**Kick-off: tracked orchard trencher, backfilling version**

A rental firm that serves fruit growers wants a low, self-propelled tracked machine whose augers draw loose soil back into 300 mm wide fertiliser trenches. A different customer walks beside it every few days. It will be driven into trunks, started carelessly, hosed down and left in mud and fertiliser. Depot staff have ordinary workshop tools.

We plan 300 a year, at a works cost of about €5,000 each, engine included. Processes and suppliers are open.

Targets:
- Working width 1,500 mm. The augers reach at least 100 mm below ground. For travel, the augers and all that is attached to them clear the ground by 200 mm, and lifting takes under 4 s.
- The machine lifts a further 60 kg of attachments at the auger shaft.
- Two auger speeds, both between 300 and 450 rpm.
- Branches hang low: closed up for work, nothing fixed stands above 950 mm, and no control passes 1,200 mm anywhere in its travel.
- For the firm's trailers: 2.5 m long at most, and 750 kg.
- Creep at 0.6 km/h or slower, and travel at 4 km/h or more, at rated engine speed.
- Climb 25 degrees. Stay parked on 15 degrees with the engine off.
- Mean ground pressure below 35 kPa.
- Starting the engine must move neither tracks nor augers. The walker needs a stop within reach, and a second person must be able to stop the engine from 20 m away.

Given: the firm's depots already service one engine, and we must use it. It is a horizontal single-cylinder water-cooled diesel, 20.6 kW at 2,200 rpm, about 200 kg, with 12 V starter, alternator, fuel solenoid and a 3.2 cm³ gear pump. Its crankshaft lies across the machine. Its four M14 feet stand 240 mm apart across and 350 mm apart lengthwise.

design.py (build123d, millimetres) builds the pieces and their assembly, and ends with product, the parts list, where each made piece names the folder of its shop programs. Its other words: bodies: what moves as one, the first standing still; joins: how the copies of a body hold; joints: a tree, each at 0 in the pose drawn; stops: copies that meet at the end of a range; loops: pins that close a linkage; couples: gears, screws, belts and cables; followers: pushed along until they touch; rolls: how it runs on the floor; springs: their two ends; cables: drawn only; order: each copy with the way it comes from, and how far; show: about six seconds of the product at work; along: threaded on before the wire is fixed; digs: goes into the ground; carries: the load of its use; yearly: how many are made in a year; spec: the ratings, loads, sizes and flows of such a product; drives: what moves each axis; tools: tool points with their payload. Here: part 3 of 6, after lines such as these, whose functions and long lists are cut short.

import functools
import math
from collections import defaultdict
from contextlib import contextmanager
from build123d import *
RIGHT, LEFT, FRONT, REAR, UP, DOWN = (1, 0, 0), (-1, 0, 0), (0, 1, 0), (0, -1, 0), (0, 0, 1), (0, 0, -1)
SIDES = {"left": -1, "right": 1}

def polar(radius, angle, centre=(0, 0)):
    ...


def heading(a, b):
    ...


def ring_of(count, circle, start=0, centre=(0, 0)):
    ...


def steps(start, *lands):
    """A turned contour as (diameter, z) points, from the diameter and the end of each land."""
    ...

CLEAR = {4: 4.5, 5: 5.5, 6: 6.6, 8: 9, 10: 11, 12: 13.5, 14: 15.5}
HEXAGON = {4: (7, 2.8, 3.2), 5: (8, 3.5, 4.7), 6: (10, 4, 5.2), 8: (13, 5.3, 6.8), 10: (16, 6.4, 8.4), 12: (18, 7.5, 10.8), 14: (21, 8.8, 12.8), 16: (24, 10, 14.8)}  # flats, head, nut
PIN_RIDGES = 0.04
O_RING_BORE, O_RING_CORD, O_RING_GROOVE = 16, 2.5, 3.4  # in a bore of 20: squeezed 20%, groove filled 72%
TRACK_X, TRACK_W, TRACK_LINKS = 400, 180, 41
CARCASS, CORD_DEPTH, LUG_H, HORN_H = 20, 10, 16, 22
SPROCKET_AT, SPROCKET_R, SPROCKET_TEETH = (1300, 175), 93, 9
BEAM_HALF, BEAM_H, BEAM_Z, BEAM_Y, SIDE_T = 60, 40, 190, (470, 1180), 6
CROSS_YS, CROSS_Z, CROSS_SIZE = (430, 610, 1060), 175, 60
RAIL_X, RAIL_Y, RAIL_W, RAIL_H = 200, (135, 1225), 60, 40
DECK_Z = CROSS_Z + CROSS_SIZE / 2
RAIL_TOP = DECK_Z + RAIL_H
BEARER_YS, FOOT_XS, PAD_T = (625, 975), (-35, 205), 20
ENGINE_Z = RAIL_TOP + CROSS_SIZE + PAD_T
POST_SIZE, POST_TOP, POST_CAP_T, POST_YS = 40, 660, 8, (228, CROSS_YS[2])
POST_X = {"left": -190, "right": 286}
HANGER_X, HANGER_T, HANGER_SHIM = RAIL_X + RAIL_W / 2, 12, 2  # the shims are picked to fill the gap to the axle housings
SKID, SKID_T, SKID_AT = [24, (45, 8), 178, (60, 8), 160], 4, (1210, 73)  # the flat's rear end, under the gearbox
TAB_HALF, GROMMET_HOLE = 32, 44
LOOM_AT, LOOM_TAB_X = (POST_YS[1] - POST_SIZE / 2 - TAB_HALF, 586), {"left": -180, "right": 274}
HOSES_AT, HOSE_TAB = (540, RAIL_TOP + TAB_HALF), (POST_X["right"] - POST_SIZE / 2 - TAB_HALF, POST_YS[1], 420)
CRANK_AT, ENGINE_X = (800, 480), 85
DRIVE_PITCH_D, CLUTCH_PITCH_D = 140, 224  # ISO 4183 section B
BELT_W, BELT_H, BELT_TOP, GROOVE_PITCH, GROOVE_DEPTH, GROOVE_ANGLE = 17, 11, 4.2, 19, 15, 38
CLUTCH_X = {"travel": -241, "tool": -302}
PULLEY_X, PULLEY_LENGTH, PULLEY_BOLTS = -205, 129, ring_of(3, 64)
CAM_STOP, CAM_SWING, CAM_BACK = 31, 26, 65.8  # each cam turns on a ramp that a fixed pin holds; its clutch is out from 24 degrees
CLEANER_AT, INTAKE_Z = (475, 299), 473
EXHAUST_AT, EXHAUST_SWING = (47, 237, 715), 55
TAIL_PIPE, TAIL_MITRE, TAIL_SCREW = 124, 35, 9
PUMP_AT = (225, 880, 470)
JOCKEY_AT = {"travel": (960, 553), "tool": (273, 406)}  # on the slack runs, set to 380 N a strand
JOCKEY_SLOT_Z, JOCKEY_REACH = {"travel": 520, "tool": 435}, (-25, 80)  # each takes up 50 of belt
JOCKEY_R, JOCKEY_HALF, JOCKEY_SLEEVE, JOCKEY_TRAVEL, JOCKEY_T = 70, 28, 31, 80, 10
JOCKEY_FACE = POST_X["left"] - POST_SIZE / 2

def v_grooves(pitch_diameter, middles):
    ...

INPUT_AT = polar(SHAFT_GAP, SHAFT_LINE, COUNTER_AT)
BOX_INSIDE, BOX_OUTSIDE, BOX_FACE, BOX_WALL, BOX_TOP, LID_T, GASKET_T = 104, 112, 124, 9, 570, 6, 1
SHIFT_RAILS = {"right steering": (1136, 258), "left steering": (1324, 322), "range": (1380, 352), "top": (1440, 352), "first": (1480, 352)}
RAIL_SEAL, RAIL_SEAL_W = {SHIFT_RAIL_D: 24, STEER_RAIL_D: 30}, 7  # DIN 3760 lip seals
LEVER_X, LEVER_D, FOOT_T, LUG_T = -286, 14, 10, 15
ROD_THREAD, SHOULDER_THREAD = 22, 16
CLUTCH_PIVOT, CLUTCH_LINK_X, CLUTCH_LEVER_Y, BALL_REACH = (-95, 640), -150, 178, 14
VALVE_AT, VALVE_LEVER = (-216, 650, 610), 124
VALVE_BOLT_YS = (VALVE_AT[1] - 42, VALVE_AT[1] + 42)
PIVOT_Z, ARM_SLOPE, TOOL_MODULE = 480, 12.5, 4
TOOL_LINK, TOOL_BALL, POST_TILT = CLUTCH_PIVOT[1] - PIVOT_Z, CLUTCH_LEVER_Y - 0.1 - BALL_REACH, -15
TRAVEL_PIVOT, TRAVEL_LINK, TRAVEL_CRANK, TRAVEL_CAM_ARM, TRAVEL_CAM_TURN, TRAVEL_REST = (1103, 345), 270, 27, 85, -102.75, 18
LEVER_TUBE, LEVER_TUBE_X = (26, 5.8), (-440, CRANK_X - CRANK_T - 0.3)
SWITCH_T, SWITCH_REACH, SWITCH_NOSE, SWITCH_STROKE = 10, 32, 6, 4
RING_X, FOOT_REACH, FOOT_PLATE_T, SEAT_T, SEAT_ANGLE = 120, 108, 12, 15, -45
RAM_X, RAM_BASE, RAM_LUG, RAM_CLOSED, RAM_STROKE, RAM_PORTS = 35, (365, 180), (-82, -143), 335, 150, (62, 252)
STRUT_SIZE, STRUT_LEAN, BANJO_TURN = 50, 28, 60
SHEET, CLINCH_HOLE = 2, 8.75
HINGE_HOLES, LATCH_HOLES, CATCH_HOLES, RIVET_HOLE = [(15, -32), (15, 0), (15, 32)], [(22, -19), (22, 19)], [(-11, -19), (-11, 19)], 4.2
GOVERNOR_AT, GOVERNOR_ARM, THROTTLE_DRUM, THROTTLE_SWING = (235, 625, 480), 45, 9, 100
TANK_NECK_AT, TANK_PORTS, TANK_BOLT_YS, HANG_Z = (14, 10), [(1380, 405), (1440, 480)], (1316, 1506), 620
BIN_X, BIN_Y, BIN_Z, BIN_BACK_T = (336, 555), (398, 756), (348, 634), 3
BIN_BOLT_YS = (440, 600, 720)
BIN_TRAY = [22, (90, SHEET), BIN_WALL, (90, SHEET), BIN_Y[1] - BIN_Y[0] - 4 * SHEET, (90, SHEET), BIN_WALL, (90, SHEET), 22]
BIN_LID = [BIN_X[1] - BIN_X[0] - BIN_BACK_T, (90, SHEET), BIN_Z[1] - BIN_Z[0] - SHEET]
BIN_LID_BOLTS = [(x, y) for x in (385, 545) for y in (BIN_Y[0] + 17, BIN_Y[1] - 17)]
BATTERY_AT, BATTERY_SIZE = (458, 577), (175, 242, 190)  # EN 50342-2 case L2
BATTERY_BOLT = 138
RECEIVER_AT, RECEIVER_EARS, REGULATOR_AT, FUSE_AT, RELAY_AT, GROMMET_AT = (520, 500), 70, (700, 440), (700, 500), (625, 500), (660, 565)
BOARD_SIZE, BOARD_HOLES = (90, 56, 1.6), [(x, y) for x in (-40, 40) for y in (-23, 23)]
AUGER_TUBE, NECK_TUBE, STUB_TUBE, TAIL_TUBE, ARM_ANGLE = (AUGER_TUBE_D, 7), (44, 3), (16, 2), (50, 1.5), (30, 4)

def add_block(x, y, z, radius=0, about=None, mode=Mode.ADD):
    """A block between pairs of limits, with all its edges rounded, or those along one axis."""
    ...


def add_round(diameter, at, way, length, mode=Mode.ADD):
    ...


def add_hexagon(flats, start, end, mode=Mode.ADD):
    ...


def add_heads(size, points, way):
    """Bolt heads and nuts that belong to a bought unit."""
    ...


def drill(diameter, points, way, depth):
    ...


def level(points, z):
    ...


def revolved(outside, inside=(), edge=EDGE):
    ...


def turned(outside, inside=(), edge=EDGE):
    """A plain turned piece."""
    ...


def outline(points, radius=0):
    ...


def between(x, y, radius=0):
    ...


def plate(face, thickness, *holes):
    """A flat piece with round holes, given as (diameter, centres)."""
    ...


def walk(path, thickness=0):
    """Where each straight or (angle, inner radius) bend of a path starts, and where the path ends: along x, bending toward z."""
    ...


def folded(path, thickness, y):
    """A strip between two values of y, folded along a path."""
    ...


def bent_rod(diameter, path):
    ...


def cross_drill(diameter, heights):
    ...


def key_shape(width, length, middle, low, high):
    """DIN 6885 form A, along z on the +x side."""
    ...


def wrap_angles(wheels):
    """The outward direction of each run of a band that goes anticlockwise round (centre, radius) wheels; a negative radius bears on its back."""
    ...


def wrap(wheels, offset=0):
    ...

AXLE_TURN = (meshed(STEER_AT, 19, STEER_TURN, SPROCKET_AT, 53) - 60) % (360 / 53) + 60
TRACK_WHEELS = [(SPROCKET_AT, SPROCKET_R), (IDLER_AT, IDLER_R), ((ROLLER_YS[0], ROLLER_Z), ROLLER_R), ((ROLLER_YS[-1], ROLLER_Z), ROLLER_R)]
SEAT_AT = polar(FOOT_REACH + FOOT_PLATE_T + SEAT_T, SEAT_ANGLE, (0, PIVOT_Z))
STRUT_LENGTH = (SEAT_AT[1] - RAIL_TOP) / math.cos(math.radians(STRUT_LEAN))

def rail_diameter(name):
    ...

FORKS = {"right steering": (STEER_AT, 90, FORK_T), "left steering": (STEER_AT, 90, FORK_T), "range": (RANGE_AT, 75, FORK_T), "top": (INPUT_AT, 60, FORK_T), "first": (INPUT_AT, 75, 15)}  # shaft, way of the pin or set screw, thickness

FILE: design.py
def make_tank_bracket():
    return plate(between((TANK_BOLT_YS[0] - 15, TANK_BOLT_YS[1] + 15), (560, 634), 6), 4, (CLEAR[8], [(y, HANG_Z) for y in TANK_BOLT_YS]))


def make_battery_back():
    ears = [(RECEIVER_AT[0] + side * RECEIVER_EARS, RECEIVER_AT[1]) for side in SIDES.values()]
    return plate(between(BIN_Y, BIN_Z, 4), BIN_BACK_T, (CLEAR[8], [(y, HANG_Z) for y in BIN_BOLT_YS]), (CLEAR[5], [*ears, REGULATOR_AT, FUSE_AT, RELAY_AT]), (GROMMET_HOLE, [GROMMET_AT]))


TRAY_PLACE = Location(Plane((0, BIN_Y[0] + 2 * SHEET + BIN_TRAY[0], BIN_Z[1]), x_dir=REAR, z_dir=DOWN))


def make_battery_tray():
    own = Plane(TRAY_PLACE).to_local_coords
    with BuildPart() as tray:
        add(folded(BIN_TRAY, SHEET, (-BIN_X[1], -BIN_X[0] - BIN_BACK_T)))
        drill(CLINCH_HOLE, [own(Vector(x, y, BIN_Z[1])) for x, y in BIN_LID_BOLTS], UP, SHEET)
        drill(CLEAR[8], [own(Vector(BATTERY_AT[0], BATTERY_AT[1] + side * BATTERY_BOLT, BIN_Z[0])) for side in SIDES.values()], DOWN, SHEET)
    return tray.part


def make_battery_lid():
    with BuildPart() as lid:
        add(folded(BIN_LID, SHEET, (-BIN_Y[1], -BIN_Y[0])))
        drill(CLEAR[6], [(x - BIN_X[0] - BIN_BACK_T, -y, 0) for x, y in BIN_LID_BOLTS], UP, SHEET)
    return lid.part


def make_battery_clamp():
    return plate(between((-95, 95), (-45, 14), 3) - between((-87.7, 87.7), (-60, -26.8), 3), 5, (CLEAR[8], [(0, 0)]))


def make_radio_stop_board():
    """Holds the fuel solenoid open only while the handset is heard."""
    length, width, thickness = BOARD_SIZE
    return plate(between((-length / 2, length / 2), (-width / 2, width / 2)), thickness, (3.2, BOARD_HOLES))


# Standard parts


def make_hex_bolt(size, length):
    flats, head, _ = HEXAGON[size]
    with BuildPart() as screw:
        add_hexagon(flats, 0, head)
        add_round(size, (0, 0, 0), DOWN, length)
    return screw.part


def make_cap_screw(size, length):
    with BuildPart() as screw:
        add(revolved(steps(-length, (size, 0), (1.5 * size + (size < 12), size))))
        add_hexagon(0.8 * size, size / 2, size, Mode.SUBTRACT)
    return screw.part


def make_button_screw(size, length):
    head, height = 1.75 * size, 0.55 * size
    with BuildPart() as screw:
        add(revolved([(size, -length), (size, 0), (head, 0), (head, 0.15 * height), (0.8 * head, 0.6 * height), (0.45 * head, height)], edge=0))
        add_hexagon(0.62 * size, height / 3, height, Mode.SUBTRACT)
    return screw.part


def make_set_screw(size, length):
    with BuildPart() as screw:
        add(revolved(steps(-length, (size, 0))))
        add_hexagon(size / 2, -size / 2, 0, Mode.SUBTRACT)
    return screw.part


def make_shoulder_screw(length):
    with BuildPart() as screw:
        add(revolved(steps(-SHOULDER_THREAD, (10, 0), (11.92, length), (18, length + 9))))
        add_hexagon(6, length + 4, length + 9, Mode.SUBTRACT)
    return screw.part


def make_nut(size):
    flats, _, height = HEXAGON[size]
    with BuildPart() as nut:
        add_hexagon(flats, 0, height)
        drill(size, [(0, 0, 0)], UP, height)
    return nut.part


def make_lock_nut(size):
    flats, _, height = HEXAGON[size]
    with BuildPart() as nut:
        add(make_nut(size))
        add(revolved([(0.94 * flats, height), (0.8 * flats, height + 0.3 * size)], steps(height, (size, height + 0.3 * size)), edge=0))
    return nut.part


def make_o_ring():
    with BuildPart() as ring:
        Torus((O_RING_BORE + O_RING_CORD) / 2, O_RING_CORD / 2)
    return ring.part


def make_clinch_nut():
    return turned(steps(-0.9, (CLINCH_HOLE, 0), (11, 4)), steps(-0.9, (6, 4)), edge=0)


def make_rivet():
    return turned([(3, -6.2), (7, -4.6), (7, -4), (4, -4), (4, 0), (7, 0), (7, 0.6), (3, 2.2)], edge=0)


def make_sleeve(bore, outside, length):
    return turned(steps(0, (outside, length)), steps(0, (bore, length)), edge=0)


def make_pin(diameter, length):
    return turned(steps(0, (diameter, length)))


def make_grooved_pin(diameter, length):
    return turned(steps(0, (diameter + PIN_RIDGES, length / 2), (diameter, length)))


def make_key(width, height, length):
    return key_shape(width, length, 0, 0, height)


def make_clip(bore, outside, thickness, gap):
    with BuildPart() as clip:
        add(make_sleeve(bore, outside, thickness))
        add_block((0, outside), (-gap / 2, gap / 2), (0, thickness), mode=Mode.SUBTRACT)
    return clip.part


def make_clevis_pin():
    with BuildPart() as pin:
        add(revolved(steps(-60, (24.85, 0), (34, 5))))
        cross_drill(5, [-49])
    return pin.part


def make_plug():
    with BuildPart() as plug:
        add_hexagon(22, 0, 9)
        add_round(16, (0, 0, 0), DOWN, 10)
    return plug.part


BEARINGS = {"NA6904": (20, 37, 30), "6204": (20, 47, 14), "6204-2RS": (20, 47, 14), "6205": (25, 52, 15), "NJ205": (25, 52, 15), "6206": (30, 62, 16), "6207": (35, 72, 17)}


def make_inner_ring(number):
    bore, outside, width = BEARINGS[number]
    return turned(steps(0, (bore + 0.32 * (outside - bore), width)), steps(0, (bore, width)), edge=0.3)


def make_outer_ring(number):
    bore, outside, width = BEARINGS[number]
    return turned(steps(0, (outside, width)), steps(0, (bore + 0.32 * (outside - bore) + 0.2, width)), edge=0.3)


def make_axle_bearing_inner_ring():
    bore, _, width = BEARINGS["6207"]
    return turned(steps(0, (47, 4), (58, width - 4), (47, width)), steps(0, (bore, width)), edge=0.3)


def make_axle_bearing_outer_ring():
    _, outside, width = BEARINGS["6207"]
    return turned(steps(0, (outside, width)), steps(0, (52, 3.95), (58.1, width - 3.95), (52, width)), edge=0.3)


TAPER_ROLLER_BEARING_BORE = 40  # bore
TAPER_ROLLER_BEARING_OD = 80  # outside diameter
TAPER_ROLLER_BEARING_T = 19.75  # width in all, back to back
TAPER_ROLLER_BEARING_B = 18  # width of the inner ring
TAPER_ROLLER_BEARING_CW = 16  # width of the outer ring
TAPER_ROLLER_BEARING_RI = 1.5  # inner ring: corner radius at the back, smallest
TAPER_ROLLER_BEARING_RO = 1.5  # outer ring: corner radius at the back, smallest
TAPER_ROLLER_BEARING_ROLLER = 9.4  # roller diameter, middle
TAPER_ROLLER_BEARING_N = 17  # rollers
TAPER_ROLLER_BEARING_ANGLE = 13.856  # outer raceway from the axis
TAPER_ROLLER_BEARING_LEAN = 11.992  # roller axis from the shaft's axis
TAPER_ROLLER_BEARING_APEX = -131.026  # height where the cones meet
TAPER_ROLLER_BEARING_S = 144.387  # from there to the roller's middle


def make_taper_roller_bearing_outer_ring():
    slope = math.tan(math.radians(TAPER_ROLLER_BEARING_ANGLE))
    with BuildPart() as ring:
        Cylinder(TAPER_ROLLER_BEARING_OD / 2, TAPER_ROLLER_BEARING_CW, align=(Align.CENTER, Align.CENTER, Align.MIN))
        fillet(ring.edges().filter_by(GeomType.CIRCLE).sort_by(Axis.Z)[0], TAPER_ROLLER_BEARING_RO)
        Cone(0.04 - TAPER_ROLLER_BEARING_APEX * slope, 0.04 + (TAPER_ROLLER_BEARING_CW - TAPER_ROLLER_BEARING_APEX) * slope, TAPER_ROLLER_BEARING_CW, align=(Align.CENTER, Align.CENTER, Align.MIN), mode=Mode.SUBTRACT)
    return ring.part


def make_taper_roller_bearing_inner_ring():
    half = math.radians(TAPER_ROLLER_BEARING_ANGLE - TAPER_ROLLER_BEARING_LEAN)  # the roller's own taper
    slope = math.tan(math.radians(TAPER_ROLLER_BEARING_LEAN) - half)
    long = 0.68 * TAPER_ROLLER_BEARING_B
    low, high = TAPER_ROLLER_BEARING_T - 0.87 * TAPER_ROLLER_BEARING_B, TAPER_ROLLER_BEARING_T - 0.19 * TAPER_ROLLER_BEARING_B  # the raceway lies between two ribs
    r_low, r_high = (low - TAPER_ROLLER_BEARING_APEX) * slope + 0.05, (high - TAPER_ROLLER_BEARING_APEX) * slope + 0.05
    cage = (TAPER_ROLLER_BEARING_BORE + TAPER_ROLLER_BEARING_OD) / 4 + 0.2 * TAPER_ROLLER_BEARING_ROLLER
    flare = 0.41 * TAPER_ROLLER_BEARING_B * math.tan(math.radians(TAPER_ROLLER_BEARING_LEAN))
    with BuildPart() as ring:
        with Locations((0, 0, (low + high) / 2)):
            Cone(cage - flare, cage + flare, 0.82 * TAPER_ROLLER_BEARING_B)
            Cone(cage - flare - 0.12 * TAPER_ROLLER_BEARING_ROLLER, cage + flare - 0.12 * TAPER_ROLLER_BEARING_ROLLER, 0.82 * TAPER_ROLLER_BEARING_B, mode=Mode.SUBTRACT)
        with Locations(*[Rot(0, 0, 360 * k / TAPER_ROLLER_BEARING_N) * Pos(0, 0, TAPER_ROLLER_BEARING_APEX) * Rot(0, TAPER_ROLLER_BEARING_LEAN, 0) * Pos(0, 0, TAPER_ROLLER_BEARING_S) for k in range(TAPER_ROLLER_BEARING_N)]):
            Cone((TAPER_ROLLER_BEARING_S - long / 2) * math.tan(half), (TAPER_ROLLER_BEARING_S + long / 2) * math.tan(half), long)
        with BuildSketch(Plane.XZ):
            Polygon((TAPER_ROLLER_BEARING_BORE / 2, TAPER_ROLLER_BEARING_T - TAPER_ROLLER_BEARING_B), (r_low + 0.12 * TAPER_ROLLER_BEARING_ROLLER, TAPER_ROLLER_BEARING_T - TAPER_ROLLER_BEARING_B), (r_low + 0.12 * TAPER_ROLLER_BEARING_ROLLER, low), (r_low, low), (r_high, high),
                    (r_high + 0.35 * TAPER_ROLLER_BEARING_ROLLER, high), (r_high + 0.35 * TAPER_ROLLER_BEARING_ROLLER, TAPER_ROLLER_BEARING_T), (TAPER_ROLLER_BEARING_BORE / 2, TAPER_ROLLER_BEARING_T), align=None)
        revolve(axis=Axis.Z)
        fillet(ring.edges().filter_by(GeomType.CIRCLE).group_by(Axis.Z)[-1].sort_by(SortBy.RADIUS)[0], TAPER_ROLLER_BEARING_RI)
    return ring.part


def make_shaft_seal(shaft, outside, width):
    return turned(steps(0, (outside, width)), [(outside - 5, 0), (outside - 5, width - 3), (shaft, width - 3), (shaft, width - 1.5), (shaft + 3, width)], edge=0)


def make_plunger_body():
    with BuildPart() as body:
        add(revolved(steps(-19, (10, 0))))
        drill(6.1, [(0, 0, -0.1)], DOWN, 6.1)
        drill(5.8, [(0, 0, 0)], DOWN, 1)
    return body.part


def make_plunger_ball():
    with BuildPart() as ball:
        with Locations((0, 0, -1)):
            Sphere(3)
    return ball.part


def make_lever_knob():
    return turned([(20, 0), (28, 48), (27, 53), (21, 56)], steps(0, (LEVER_D, 20)))


def make_ball_knob():
    with BuildPart() as knob:
        with Locations((0, 0, 17)):
            Sphere(20)
        split(bisect_by=Plane.XY)
        drill(LEVER_D, [(0, 0, 0)], UP, 20)
    return knob.part


def make_pawl_handle():
    with BuildPart() as handle:
        add(revolved(steps(-9, (6, 0), (8, 25))))
        with Locations((0, 0, 27.5)):
            Sphere(12.5)
    return handle.part


def make_ball_stud():
    with BuildPart() as stud:
        Sphere(8)
        add(revolved(steps(3, (10, BALL_REACH - 3), (16, BALL_REACH), (10, BALL_REACH + 10)), edge=0))
    return stud.part


def make_ball_link(length):
    with BuildPart() as link:
        add_round(8, (0, 0, 0), RIGHT, length)
        for x in (0, length):
            add_round(24, (x, 0, -11), UP, 15)
            with Locations((x, 0, 0)):
                Sphere(8.1, mode=Mode.SUBTRACT)
    return link.part


LID_SWING, LATCH_DRAW = 120, 10


def hinge_leaf(side, knuckles):
    with BuildPart() as leaf:
        add_block(sorted((side * 4.3, side * 23)), (-45, 45), (0, 2))
        for y in knuckles:
            add_block(sorted((0, side * 5)), y, (0, 2))
            add_round(7.6, (0, y[0], 4), FRONT, y[1] - y[0])
            if side > 0:  # stop
                add(Solid.make_box(10, y[1] - y[0], 4, Plane((-10, y[0], 2))).rotate(Axis((0, 0, 4), FRONT), LID_SWING))
        add_round(4 if side > 0 else 4.1, (0, -45, 4), FRONT, 90, Mode.ADD if side > 0 else Mode.SUBTRACT)
        drill(RIVET_HOLE, [(side * x, y, 0) for x, y in HINGE_HOLES], UP, 2)
    return leaf.part


def make_hinge_fixed_leaf():
    return hinge_leaf(1, [(-45, -27), (-9, 9), (27, 45)])


def make_hinge_lid_leaf():
    return hinge_leaf(-1, [(-26.8, -9.2), (9.2, 26.8)])


def make_latch_base():
    with BuildPart() as base:
        add(plate(between((10, 36), (-25, 25), 4), 2, (RIVET_HOLE, LATCH_HOLES)))
        for y in ((-6, -3.1), (3.1, 6)):
            add_block((10, 36), y, (1, 18), 3, Axis.Y)
        with BuildSketch(Plane.XZ):
            with Locations((28 - LATCH_DRAW / 2, 11)):
                SlotCenterToCenter(LATCH_DRAW, 6.1)
        extrude(amount=6, both=True, mode=Mode.SUBTRACT)
    return base.part


def make_latch_lever():
    with BuildPart() as lever:
        add_block((20, 40), (-3, 3), (2.1, 16))
        add_block((36, 60), (-3, 3), (12, 16))
        add_round(6, (28, -13, 11), FRONT, 26)
        for y in (-9.5, 9.5):
            add_round(3.6, (-15, y, 11), RIGHT, 52)
        add_round(4, (-15, -12, 11), FRONT, 24)
    return lever.part


def make_latch_grip():
    with BuildPart() as grip:
        add_block((48, 80), (-9, 9), (9, 19), 4)
        add_block((48, 60), (-3, 3), (12, 16), mode=Mode.SUBTRACT)
    return grip.part


def make_latch_catch():
    with BuildPart() as catch:
        add(plate(between((-20, -3), (-25, 25), 4), 2, (RIVET_HOLE, CATCH_HOLES)))
        add_block((-13, -8), (-5, 5), (2, 16))
        add_block((-17, -8), (-5, 5), (13.1, 16))
    return catch.part


def make_grease_nipple():
    return turned([*steps(-6, (6, 0), (9, 4), (4, 8)), (6.5, 10), (4, 13)], edge=0)


# Tracks, belts and clutches


def track_stations():
    """Places on the track's inner face at every half pitch, x outward, and whether they lie on a wheel; the first is at a sprocket tooth."""
    angles, legs = wrap_angles(TRACK_WHEELS), []
    for k, (centre, radius) in enumerate(TRACK_WHEELS):
        after, next_radius = TRACK_WHEELS[(k + 1) % 4]
        legs.append((math.radians((angles[k] - angles[k - 1]) % 360) * (radius + CORD_DEPTH), centre, radius, angles[k - 1], True))
        legs.append((math.dist(polar(radius, angles[k], centre), polar(next_radius, angles[k], after)), centre, radius, angles[k], False))
    total = sum(leg[0] for leg in legs)
    first = math.radians((AXLE_TURN - angles[-1]) % (360 / SPROCKET_TEETH)) * (SPROCKET_R + CORD_DEPTH)
    for k in range(2 * TRACK_LINKS):
        run = (first + k * total / 2 / TRACK_LINKS) % total
        for length, centre, radius, angle, curved in legs:
            if run <= length:
                angle += math.degrees(run / (radius + CORD_DEPTH)) * curved
                yield Location((*polar(run * (not curved), angle + 90, polar(radius, angle, centre)), 0), angle), curved
                break
            run -= length


def make_rubber_track():
    def lug(side):
        foot = [(-20, 14), (20, 14), (24, 48), (19, 88), (-19, 88), (-24, 48)]
        top = [(-11, 17), (11, 17), (17, 48), (11, 84), (-11, 84), (-17, 48)]
        return Solid.make_loft([Wire.make_polygon([(x, y, side * z) for y, z in corners]) for x, corners in ((CARCASS - 5, foot), (CARCASS + LUG_H, top))], ruled=True)

    lugs = [lug(side) for side in SIDES.values()]
    horns = [Solid.extrude(outline([(3, -15), (3, 15), (-HORN_H, 7), (-HORN_H, -7)]).translate((0, 0, z)), (0, 0, 10)) for z in (-23, 13)]
    window = Solid.make_box(CARCASS + 12, 44, 24, Plane((-8, -22, -12)))
    stations = list(track_stations())
    with BuildPart() as track:
        extrude(Face(wrap(TRACK_WHEELS, CARCASS), [wrap(TRACK_WHEELS)]), TRACK_W / 2, both=True)
        add([place * window for place, _ in stations[::2]], mode=Mode.SUBTRACT)
        add([place * Pos(-1.5 * curved, 0, 0) * lugs[k % 2] for k, (place, curved) in enumerate(stations)] + [place * horn for place, _ in stations[1::2] for horn in horns])
    return track.part


CLUTCH_AT = {"travel": INPUT_AT, "tool": (0, PIVOT_Z)}


def belt_line(name):
    jockey = polar(math.dist(CRANK_AT, JOCKEY_AT[name]), heading(CRANK_AT, JOCKEY_AT[name]) - heading(CRANK_AT, CLUTCH_AT[name]))
    return wrap([((0, 0), DRIVE_PITCH_D / 2), ((math.dist(CRANK_AT, CLUTCH_AT[name]), 0), CLUTCH_PITCH_D / 2), (jockey, -JOCKEY_R - BELT_TOP)])


def make_jockey_sleeve():
    return turned(steps(-JOCKEY_SLEEVE, (26, -20), (40, 20), (26, JOCKEY_SLEEVE)), steps(-JOCKEY_SLEEVE, (12.2, JOCKEY_SLEEVE)), edge=0)


def make_jockey_roller():
    return turned(steps(-JOCKEY_HALF, (2 * JOCKEY_R, JOCKEY_HALF)), steps(-JOCKEY_HALF, (2 * JOCKEY_R - 8, -24), (26.2, -20.1), (40.1, 20.1), (26.2, 24), (2 * JOCKEY_R - 8, JOCKEY_HALF)))


def make_belt(name):
    line = belt_line(name)
    low = BELT_W / 2 - BELT_H * math.tan(math.radians(GROOVE_ANGLE / 2))
    with BuildPart() as belt:
        with BuildSketch(Plane(line @ 0, x_dir=(line % 0).cross(Vector(UP)), z_dir=line % 0)):
            Polygon((BELT_TOP, -BELT_W / 2), (BELT_TOP, BELT_W / 2), (BELT_TOP - BELT_H, low), (BELT_TOP - BELT_H, -low), align=None)
        sweep(path=line)
    return belt.part


def make_clutch_pulley(bore, key_width, key_top):
    rim = CLUTCH_PITCH_D + 2 * BELT_TOP
    with BuildPart() as pulley:
        add(revolved([(rim, -31), *v_grooves(CLUTCH_PITCH_D, (-GROOVE_PITCH, 0, GROOVE_PITCH)), (rim, 31), *steps(31, (42, 66), (48, 70))], steps(-31, (150, -23), (CLEAR[8], -17), (bore + 0.06, 70))))
        add_block((0, key_top), (-key_width / 2, key_width / 2), (-17, 70), mode=Mode.SUBTRACT)
    return pulley.part


def release_cam(arm):
    with BuildPart(mode=Mode.PRIVATE) as cam:
        add_round(80, (0, 0, CAM_BACK), DOWN, 34.6)
        add_block((0, arm), (-12, 12), (54, CAM_BACK))
        drill(42.2, [(0, 0, 0)], UP, 70)
        with BuildSketch(Plane.XY.offset(58)):
            SlotArc(Edge.make_circle(CAM_STOP, start_angle=180 - CAM_SWING, end_angle=180), 6.1)
        extrude(amount=8, mode=Mode.SUBTRACT)
    return cam.part


def make_travel_release_cam():
    with BuildPart() as cam:
        add(release_cam(TRAVEL_CAM_ARM + 11))
        drill(10, [(TRAVEL_CAM_ARM, 0, CAM_BACK)], DOWN, 12)
    return cam.part


CAM_POST = Pos(TOOL_BALL, 0, CLUTCH_LINK_X - CLUTCH_X["tool"]) * Rot(0, 0, POST_TILT) * Pos(BALL_REACH, 0, 0)


def make_tool_release_cam():
    with BuildPart() as cam:
        add(release_cam(TOOL_BALL + 30))
        add(CAM_POST * Solid.make_box(20, 24, CAM_POST.position.Z - 41, Plane((0, -12, 54 - CAM_POST.position.Z))))
        drill(10, [CAM_POST.position], Plane(CAM_POST).x_dir, 20)
    return cam.part


# Engine, in the machine's axes


def make_engine_block():
    y, z = CRANK_AT
    with BuildPart() as block:
        add_block((-10, 180), (630, 985), (ENGINE_Z, 600), 25, Axis.X)  # crankcase
        add_block((-5, 175), (350, 660), (385, 585), 15, Axis.Y)  # cylinder
        add_block((0, 180), (250, 350), (398, 560), 14, Axis.Y)  # head
        add_block((35, 165), (178, 270), (425, 535), 22)  # rocker cover
        add_block((30, 170), (242, 250), (420, 540), 27, Axis.Y)  # its rim
        add_block((68, 132), (200, 228), (530, 541), 13, Axis.Z)  # oil pressure indicator
        add_round(20, (100, 214, 541), UP, 14)
        add_heads(6, [(x, 214, 541) for x in (78, 122)], UP)
        add_heads(12, [(100, 178, 462)], REAR)
        add_round(30, (85, 185, 497), RIGHT, 85)  # decompression shaft, in its boss
        add_round(8, (170, 185, 497), RIGHT, 38)
        add_block((196, 200), (178, 192), (455, 504), 5, Axis.X)
        add_round(8, (160, 205, 462), RIGHT, 42)
        add_heads(14, [(x, 250, 546) for x in (18, 166)], REAR)  # head nuts
        add_block((5, 165), (665, 935), (205, ENGINE_Z + 30), 25)  # sump
        add_block((180, PUMP_AT[0]), (665, 940), (365, 580), 45, Axis.X)  # timing cover
        add_block((175, 235), (560, 665), (440, 510), 10)  # injection pump
        add_round(40, (205, 600, 510), UP, 55)  # fuel solenoid
        add(Plane(GOVERNOR_AT, z_dir=RIGHT) * revolved(steps(0, (18, 4), (10, 9.2), (16, 13)), edge=0))  # governor spindle
        add_round(10, (PUMP_AT[0], 780, 545), RIGHT, 12)  # earth stud
        add_round(160, (-10, y, z), LEFT, 68)  # main bearing housing and alternator
        for bearer in BEARER_YS:
            add_block((FOOT_XS[0] - 24, FOOT_XS[1] + 24), (bearer - 26, bearer + 26), (ENGINE_Z, ENGINE_Z + 24), 8, Axis.Z)
        drill(CLEAR[14], [(x, bearer, ENGINE_Z) for x in FOOT_XS for bearer in BEARER_YS], UP, 24)
        drill(70.1, [(-78, y, z)], RIGHT, 240)
        drill(110, [(20, y, z)], RIGHT, 120)
    return block.part


def make_governor_lever():
    with BuildPart() as lever:
        add_block((-10, GOVERNOR_ARM + 7), (-10, 10), (4.1, 9.1), 6, Axis.Z)
        drill(10.1, [(0, 0, 0)], UP, 10)
    return lever.part


def make_flywheel():
    with BuildPart() as wheel:
        add(revolved(steps(-160, (70, -139.8), (108, -20.2), (70, 80), (425, 150), (120, -PULLEY_X), (41.95, 8 - PULLEY_X)), edge=2))
        add(revolved(steps(125, (340, 150)), steps(125, (120, 150)), edge=0), mode=Mode.SUBTRACT)
        drill(70, level(ring_of(3, 240), 80), UP, 45)
        drill(10, level(PULLEY_BOLTS, -PULLEY_X), DOWN, 25)
    return wheel.part


def make_water_hopper():
    funnel = outline([(34, 680), (176, 680), (170, 738), (96, 776), (34, 776)], 26)
    with BuildPart() as hopper:
        add_block((-14, 190), (360, 628), (585, 728), 20)
        add_block((24, 180), (405, 520), (716, 733), 18, Axis.Z)  # the funnel's flange
        hump = Solid.extrude(Plane.XZ.offset(-430) * funnel, (0, 84, 0))
        add(hump.fillet(24, [e for e in hump.edges() if e.bounding_box().size.Y < 1]))
        add_round(38, (0, 484, 756), RIGHT, 70)  # steam spout
        add_heads(8, [(x, 418, 733) for x in (52, 152)], UP)
    return hopper.part

def make_water_float():
    with BuildPart() as gauge:
        add_round(5, (0, 0, 0), UP, 104)
        with Locations((0, 0, 106)):
            Sphere(9)
    return gauge.part


def make_lifting_eye():
    with BuildPart() as eye:
        add_round(7, (0, 0, 0), UP, 5)
        with Locations(Location((0, 0, 27), (90, 0, 0))):
            Torus(22, 4.5)
    return eye.part


def make_fuel_tank():
    with BuildPart() as tank:
        add_block((-40, 215), (640, 1010), (600, 738), 28)
        add_round(70, (ENGINE_X, 880, 738), UP, 24)
    return tank.part


def make_starter():
    with BuildPart() as starter:
        add_round(90, (-76, 1035, 470), RIGHT, 206)
        add_round(52, (-20, 1035, 535), RIGHT, 140)  # solenoid
        add_round(10, (120, 1035, 545), RIGHT, 14)
        add_round(6, (120, 1045, 526), RIGHT, 10)
        add_block((-10, 30), (985, 1010), (430, 510))
    return starter.part


def elbow(diameter, path, place):
    return place * bent_rod(diameter, path)


EXHAUST_WAY = (*polar(1, EXHAUST_SWING - 90), 0)
TAIL_SCREW_AT = Vector(EXHAUST_AT) + Vector(EXHAUST_WAY) * TAIL_SCREW + Vector(UP) * TAIL_TUBE[0] / 2


def make_silencer():
    with BuildPart() as silencer:
        add_block((-10, 0), (252, 308), (432, 518), 20, Axis.X)
        add(elbow(44, [20, (90, 50), 40], Location(Plane((0, 280, 475), x_dir=LEFT, z_dir=UP))))
        add_round(76, (-70, 283, 551), UP, 140)
        add_round(100, (-118, 307, 690), RIGHT, 300)
        add_round(46.7, Vector(EXHAUST_AT) - Vector(EXHAUST_WAY) * 65, EXHAUST_WAY, 83)
        drill(22, [Vector(EXHAUST_AT) - Vector(EXHAUST_WAY) * 40], EXHAUST_WAY, 60)
        drill(6, [TAIL_SCREW_AT], DOWN, 13)
    return silencer.part


def make_intake_elbow():
    x, y = CLEANER_AT
    with BuildPart() as pipe:
        add(elbow(58, [x - 180 - 70, (90, 70), 38], Location(Plane((180, y, INTAKE_Z), x_dir=RIGHT, z_dir=UP))))
        add_block((180, 190), (y - 34, y + 34), (INTAKE_Z - 48, INTAKE_Z + 48), 25, Axis.X)
        add_round(63, (378, y, INTAKE_Z), RIGHT, 10)
        add_block((x - 39, x + 39), (y - 39, y + 39), (INTAKE_Z + 100, INTAKE_Z + 108), 9, Axis.Z)
    return pipe.part


def make_air_cleaner():
    bowl = [(60, 0), (60, 46), (158, 52), (168, 60), (168, 78), (172, 81), (172, 106), (184, 108), (192, 111), (192, 116), (184, 119)]
    lid = [(184, 162), (188, 164), (188, 170), (172, 175), (164, 172), (148, 172), (144, 175), (24, 190), (8, 190), (8, 208)]
    with BuildPart() as cleaner:
        add(revolved(bowl + lid, edge=0))
        add_block((-38, 38), (-38, 38), (0, 7), 8, Axis.Z)
        add_heads(8, level(ring_of(4, 82, 45), 7), UP)
        for x, y in ring_of(6, 2, 10):  # ribs pressed into the lid
            add_round(5, (16 * x, 16 * y, 188), (4 * x, 4 * y, -1), 54)
        add_block((-15, 15), (-2, 2), (192, 205), 1.5)  # wing nut
    return cleaner.part


# Hydraulics


def make_ram_barrel():
    with BuildPart() as barrel:
        add_round(50, (0, 0, -15), UP, 30)
        add_block((0, 38), (-20, 20), (-15, 15))
        add_round(60, (38, 0, 0), RIGHT, RAM_CLOSED - 100)
        for x in RAM_PORTS:
            add_round(28, (x, 0, 0), UP, 44)
        drill(16, [(x, 0, 44) for x in RAM_PORTS], DOWN, 13)
        drill(6, [(x, 0, 44) for x in RAM_PORTS], DOWN, 30)
        drill(50, [(48, 0, 0)], RIGHT, 40 + RAM_STROKE)
        drill(36, [(48, 0, 0)], RIGHT, RAM_PORTS[1] - 42)
        drill(30.1, [(48, 0, 0)], RIGHT, RAM_CLOSED)
        drill(25, [(0, 0, -15)], UP, 30)
    return barrel.part


def make_ram_rod():
    """Its origin is the fork's pin."""
    with BuildPart() as rod:
        add_round(48, (0, 0, -27.5), UP, 55)
        add_block((-60, 0), (-20, 20), (-27.5, 27.5))
        add_block((-48, 30), (-30, 30), (-14, 14), mode=Mode.SUBTRACT)
        add_round(30, (48 - RAM_CLOSED, 0, 0), RIGHT, RAM_CLOSED - 100)
        add_round(49.9, (48 - RAM_CLOSED, 0, 0), RIGHT, 40)
        drill(25, [(0, 0, -30)], UP, 60)
        cross_drill(5, [-21.5])
    return rod.part


def make_banjo():
    with BuildPart() as fitting:
        add(revolved(steps(-12, (16, 0), (26, 26))))
        add_hexagon(22, 26, 35)
        add_round(14, (0, 0, 13), LEFT, 30)
    return fitting.part


def make_gear_pump():
    with BuildPart() as pump:
        add_block((-58, 58), (-36, 36), (0, 14), 22, Axis.Z)
        add_block((-34, 34), (-42, 42), (14, 85), 16, Axis.Z)
        add_round(18, (-50, 0, 50), RIGHT, 100)
        for x in (-46, 46):  # heads of its screws
            add_round(13, (x, 0, 14), UP, 8)
    return pump.part


VALVE_PORT, VALVE_PIVOT = -20, -117


def make_valve_body():
    with BuildPart() as valve:
        add_block((-8, 0), (-54, 54), (-2, 22))
        add_block((-98, -8), (-28, 28), (-22, 22), 1.5, Axis.X)
        add_block((VALVE_PIVOT - 14, -98), (-15, 15), (-14, 14))
        add_block((VALVE_PIVOT - 14, -100), (-8.1, 8.1), (-14, 14), mode=Mode.SUBTRACT)
        add_round(8, (VALVE_PIVOT, -15, 0), FRONT, 30)
        for side in SIDES.values():  # all ports stand inboard of the belts
            add_round(18, (VALVE_PORT - 11 - side * 11, -28, -8), REAR, 16)
            add_round(18, (VALVE_PORT, side * 14, -22), DOWN, 16)
        drill(CLEAR[8], [(0, y - VALVE_AT[1], HANG_Z - VALVE_AT[2]) for y in VALVE_BOLT_YS], LEFT, 8)
    return valve.part


def make_valve_lever():
    with BuildPart() as lever:
        add_round(24, (0, -8, 0), FRONT, 16)
        add_round(LEVER_D, (0, 0, 0), UP, VALVE_LEVER)
        drill(8.1, [(0, -8, 0)], FRONT, 16)
    return lever.part


def make_hose_union():
    with BuildPart() as union:
        add_hexagon(30, 0, 18)
        add_round(22, (0, 0, 18), UP, 22)
        drill(STUB_TUBE[0], [(0, 0, 0)], UP, 18)
        drill(12, [(0, 0, 0)], UP, 40)
    return union.part


def make_tank_cap():
    return turned([(60, 0), (62, 14), (54, 20)], steps(0, (43.2, 12)))


# Electrics


def make_battery():
    width, length, height = BATTERY_SIZE
    with BuildPart() as battery:
        add_block((-width / 2, width / 2), (-length / 2, length / 2), (0, 12))
        add_block((-width / 2, width / 2), (10 - length / 2, length / 2 - 10), (0, height - 18), 6, Axis.Z)
        for y in (-90, 90):
            add_round(18, (55, y, height - 18), UP, 18)
    return battery.part


RECEIVER_SCREWS = [(x, y) for x in (-53, 53) for y in (-32, 32)]


def make_receiver_box():
    with BuildPart() as box:
        add_block((-58, 58), (-37, 37), (0, 38), 5, Axis.Z)
        add_block((-RECEIVER_EARS - 9, RECEIVER_EARS + 9), (-15, 15), (0, 4))
        add_block((-48, 48), (-34, 34), (3, 38), 3, Axis.Z, Mode.SUBTRACT)
        for x, y in BOARD_HOLES:
            add_round(7, (x, y, 3), UP, 6)
        for x in (-22, 0, 22):  # glands
            add_round(16, (x, 37, 22), FRONT, 14)
            drill(6.5, [(x, 33, 22)], FRONT, 20)
        drill(CLEAR[5], [(side * RECEIVER_EARS, 0, 0) for side in SIDES.values()], UP, 4)
        drill(3, level(BOARD_HOLES, 9), DOWN, 7.5)
        drill(3, level(RECEIVER_SCREWS, 38), DOWN, 7.5)
    return box.part


def make_receiver_lid():
    return plate(between((-58, 58), (-37, 37), 5), 3, (3.4, RECEIVER_SCREWS))


def make_lug_case(length, width, height):
    """A potted unit with one fixing lug."""
    with BuildPart() as case:
        add_block((10, 10 + length), (-width / 2, width / 2), (0, height), 3, Axis.Z)
        add_block((-8, 12), (-8, 8), (0, 4))
        drill(CLEAR[5], [(0, 0, 0)], UP, 4)
    return case.part


def make_grommet():
    return turned(steps(-3, (52, 0), (GROMMET_HOLE, BIN_BACK_T), (52, BIN_BACK_T + 3)), steps(-3, (36, BIN_BACK_T + 3)))


def make_key_switch():
    with BuildPart() as switch:
        add(revolved(steps(-45, (22, 0), (30, 8))))
        add_block((-11, 11), (-1.5, 1.5), (8, 32))
    return switch.part


def make_stop_button():
    return turned([*steps(-45, (22, 0), (30, 8), (20, 18)), (40, 18), (40, 27), (28, 32)])


def make_switch_body():
    with BuildPart() as body:
        add(revolved(steps(0, (12, SWITCH_T + 1), (16, 34))))
        add_hexagon(17, SWITCH_T, SWITCH_T + 6)
        drill(6.1, [(0, 0, 0)], UP, 10)
        drill(8.1, [(0, 0, 8)], UP, 2 + SWITCH_STROKE)
    return body.part


def make_switch_plunger():
    return turned([(3, -SWITCH_NOSE), *steps(1.5 - SWITCH_NOSE, (6, 8), (8, 10))], edge=0)


def make_throttle_body():
    return turned(steps(-22, (22, 0), (50, 10)), steps(-22, (10.1, 10)))


def make_throttle_lever():
    with BuildPart() as lever:
        add(revolved(steps(-30, (2 * THROTTLE_DRUM, -22.05), (10, 10.05), (40, 16.05), (24, 20))))
        add_block((0, 70), (-6, 6), (10.05, 16.05))
        add_block((55, 95), (-10, 10), (8, 26), 6)
    return lever.part


def make_radio_handset():
    with BuildPart() as handset:
        add_block((-55, 55), (-28, 28), (4, 26), 10, Axis.Z)
        add_round(26, (15, 0, 26), UP, 8)
        add_round(8, (50, 14, 13), RIGHT, 45)
    return handset.part


def make_panel_nut():
    with BuildPart() as nut:
        add_hexagon(28, 0, 6)
        drill(22, [(0, 0, 0)], UP, 6)
    return nut.part


# Where each copy goes, in the order of assembly

PLACES, BODIES = defaultdict(list), defaultdict(list, frame=[])
JOINS, JOINTS, COUPLES, LOOPS, FOLLOWERS, SPRINGS, STOPS, ORDER = [], [], [], [], [], [], [], []
BENCHES = [ORDER]


def aimed(at, way, x_way=None):
    return Location(Plane(at, x_dir=x_way, z_dir=way))


def slant(angle, length=1):
    """A way in the side view."""
    return (0, *polar(length, angle))


def across(x, at=(0, 0), side=1, turn=0):
    """A piece whose z lies across the machine."""
    return aimed((x, *at), (side, 0, 0), slant(turn))


def upright(y, at=(0, 0)):
    """A plate seen from behind, its front face at y."""
    return aimed((at[0], y, at[1]), REAR, RIGHT)


def put(piece, place, body="frame"):
    PLACES[piece].append(place)
    BODIES[body].append(f"{piece}-{len(PLACES[piece])}")
    return BODIES[body][-1]


def step(names, way=None, travel=60):
    """The way is where the copies come from: one direction, a list of moves, or a word."""
    entry = {"put": [names] if isinstance(names, str) else list(names)}
    if isinstance(way, str):
        entry["in_place"] = way
    elif isinstance(way, list):
        entry["path"] = way
    elif way:
        entry.update({"from": list(way), "travel": travel})
    BENCHES[-1].append(entry)
    return names


def join(how, copy, *others):
    JOINS.extend([copy, other, how] for other in others)


def fit(piece, place, way=None, travel=60, body="frame", **joins):
    copy = step(put(piece, place, body), way, travel)
    for how, others in joins.items():
        join(how, copy, *([others] if isinstance(others, str) else others))
    return copy


def fasten(piece, place, points=((0, 0),), z=0, body="frame", travel=45, then=()):
    """Screws, rivets or nuts along the z of a place, and the further moves that lead out of a tight spot."""
    # Threads without a lock nut go in with locking sealant, and case joints without a gasket with flange sealant; neither is drawn
    way = Plane(place).z_dir
    return step([put(piece, place * Pos(*p, z), body) for p in points], [tuple(way * travel), *then] if then else tuple(way), travel)


@contextmanager
def group(name, way=None, travel=60):
    BENCHES.append([])
    yield
    built = BENCHES.pop()
    BENCHES[-1].append({"group": name, "steps": built})
    step("@" + name, way, travel)


def joint(name, kind, on, at, axis, span=None, **more):
    JOINTS.append({"name": name, "type": kind, "on": on, "moves": name, "at": list(at), "axis": list(axis), **({"range": span} if span else {}), **more})


def couple(follows, drive, *pair, **more):
    COUPLES.append({"follows": follows, "drive": drive, "between": list(pair), **more})


def body_of(copy):
    return next(body for body, names in BODIES.items() if copy in names)


def bearing(number, place, way, shaft, housing, travel=60, turning="inner"):
    """The ring that turns under the load is pressed; the other is a push fit between shoulders. The housing is a copy, or a body where it comes later."""
    rings = [put(f"Bearing {number} {ring} ring", place, seat if seat in BODIES else body_of(seat)) for ring, seat in (("inner", shaft), ("outer", housing))]
    join("press", *{"inner": (rings[0], shaft), "outer": (rings[1], housing)}[turning])
    return step(rings, way, travel)


def cross_pin(length, place, z, hub, way=1, size=6):
    plane = Plane(place * Pos(0, 0, z))
    out = plane.y_dir * way
    return fit(f"Spring pin {size}x{length}", aimed(plane.origin - out * length / 2, out), tuple(out), length + 4, body_of(hub), press=hub)


def knob(place, path, body, piece="Lever knob"):
    end = Plane(place * walk(path)[-1] * Pos(-20, 0, 0))
    return fit(piece, aimed(end.origin, end.x_dir), tuple(end.x_dir), 25, body)


def seat_place(reach, side):
    """The slanted face under a pivot ring, z toward the pivot."""
    return aimed((0, *polar(reach, SEAT_ANGLE, (0, PIVOT_Z))), slant(SEAT_ANGLE + 180), (side, 0, 0))


def weld_frame():
    members = step([put("Cross member", across(0, (y, CROSS_Z))) for y in CROSS_YS])
    rails = [fit("Main rail", aimed((side * RAIL_X, RAIL_Y[0], DECK_Z + RAIL_H / 2), FRONT, RIGHT), UP, weld=members) for side in SIDES.values()]
    for side, rail in zip(SIDES.values(), rails):
        out, x = (side, 0, 0), side * TRACK_X
        inner = fit("Track side plate", across(x - side * (BEAM_HALF + SIDE_T / 2) - SIDE_T / 2), out, weld=members)
        beam = fit("Track beam", aimed((x, BEAM_Y[0], BEAM_Z), FRONT, RIGHT), out, weld=inner)
        fit("Beam end", upright(BEAM_Y[0], (x, BEAM_Z)), UP, weld=[beam, inner])
        fit("Outer side plate", across(x + side * (BEAM_HALF + SIDE_T / 2) - SIDE_T / 2), out, weld=beam)
        fit("Axle hanger", across(side * (HANGER_X + HANGER_T / 2) - HANGER_T / 2, SPROCKET_AT), out, 40, weld=rail)
        strut = fit("Pivot strut", Pos(side * RAIL_X, *SEAT_AT) * Rot(STRUT_LEAN, 0, 0) * Pos(0, 0, -STRUT_LENGTH), UP, weld=rail)
        fit("Pivot seat", seat_place(FOOT_REACH + FOOT_PLATE_T + SEAT_T, side), UP, weld=strut)
    fit("Skid plate", aimed((0, *SKID_AT), UP, FRONT) * walk(SKID, SKID_T)[2].inverse(), DOWN, 160, weld=["Axle hanger-1", "Axle hanger-2"])
    for y in BEARER_YS:
        bearer = fit("Engine bearer", across(0, (y, RAIL_TOP + CROSS_SIZE / 2)), UP, weld=rails)
        for x in FOOT_XS:
            fit("Engine pad", Pos(x, y, ENGINE_Z - PAD_T), UP, weld=bearer)
    posts = {}
    for y in POST_YS:
        outrigger = fit("Outrigger", across(0, (y, DECK_Z + RAIL_H / 2)), UP, weld=rails[1])
        for name, base in (("left", rails[0]), ("right", outrigger)):
            post = fit("Post", Pos(POST_X[name], y, RAIL_TOP), UP, weld=base)
            fit("Post cap", Pos(POST_X[name], y, POST_TOP - POST_CAP_T), UP, weld=post)
            posts[name, y] = post
    for name, y in zip(("tool", "travel"), POST_YS):
        fit("Jockey bracket", across(JOCKEY_FACE, (JOCKEY_AT[name][0], JOCKEY_SLOT_Z[name])), LEFT, 20, weld=posts["left", y])
    bracket = fit("Tube bracket", across(JOCKEY_FACE - 10, TRAVEL_PIVOT), LEFT, 20, weld=posts["left", POST_YS[1]])
    fit("Lever tube", across(LEVER_TUBE_X[0], TRAVEL_PIVOT), LEFT, 40, weld=bracket)
    fit("Switch tab", switch_place("tool"), REAR, 20, weld=posts["left", POST_YS[0]])
    tabs = [(aimed(HOSE_TAB, REAR, UP) * Rot(0, 0, 180), posts["right", POST_YS[1]])]
    for (name, side), rail in zip(SIDES.items(), rails):
        tabs += [(across(LOOM_TAB_X[name], LOOM_AT, 1, 270), posts[name, POST_YS[1]]), (across(side * RAIL_X, HOSES_AT, 1, 180), rail)]
    for place, carrier in tabs:
        fit("Cable tab", place, tuple(Plane(place).z_dir), 20, weld=carrier)
    for x in (RAM_X - 27.5, RAM_X + 15.5):
        fit("Ram lug", across(x, RAM_BASE), REAR, weld=members[0])
    fit("Battery stay", upright(CROSS_YS[0] - 6), UP, weld=members[0])
    for place, _ in tabs:
        fit("Grommet", place, tuple(Plane(place).z_dir), 20)


def shift_fork(name, x):
    place, body = across(x, SHIFT_RAILS[name]), name + " rail"
    return fit(name.capitalize() + " fork", place, slant(heading(FORKS[name][0], SHIFT_RAILS[name])), 100, body)


def rail_seal(name, side):
    size = rail_diameter(name)
    fit(f"Shaft seal {size}x{RAIL_SEAL[size]}x{RAIL_SEAL_W}", across(side * (BOX_FACE - RAIL_SEAL_W), SHIFT_RAILS[name], side), (side, 0, 0), 200, press="Travel case-1")


def run_rail(name, fork_x, span, aside=None, **more):
    at, body, (_, screw, thickness) = SHIFT_RAILS[name], name + " rail", FORKS[name]
    rail = fit("Gear rail", across(-span[1], at, turn=90), LEFT, 370, body)
    if aside:
        BENCHES[-1][-1]["aside"] = aside
    fit("Set screw M8x10", aimed((fork_x + thickness / 2, *polar(16.97, screw, at)), slant(screw)), slant(screw), 14, body)
    rail_seal(name, 1)
    joint(body, "slide", "frame", (0, *at), RIGHT, span, **more)
    return rail


def detent(name, nose, way, notch, on="frame"):
    place, out = aimed(nose, way), tuple(-Vector(way))
    _, ball = step([put("Plunger body", place, on), put("Plunger ball", place, name + " detent")], out, 30)
    joint(name + " detent", "slide", on, nose, out, [0, 2.2])
    FOLLOWERS.append({"joint": name + " detent", "between": [ball, notch], "toward": -1})
    next(j for j in JOINTS if j["name"] == name)["holds_by"] = [ball, notch]


def sliding_gear(name, on, at, wheel, pusher, span):
    joint(name, "slide", on, (0, *at), RIGHT, span)
    FOLLOWERS.append({"joint": name, "between": [wheel, pusher], "pushed": True})
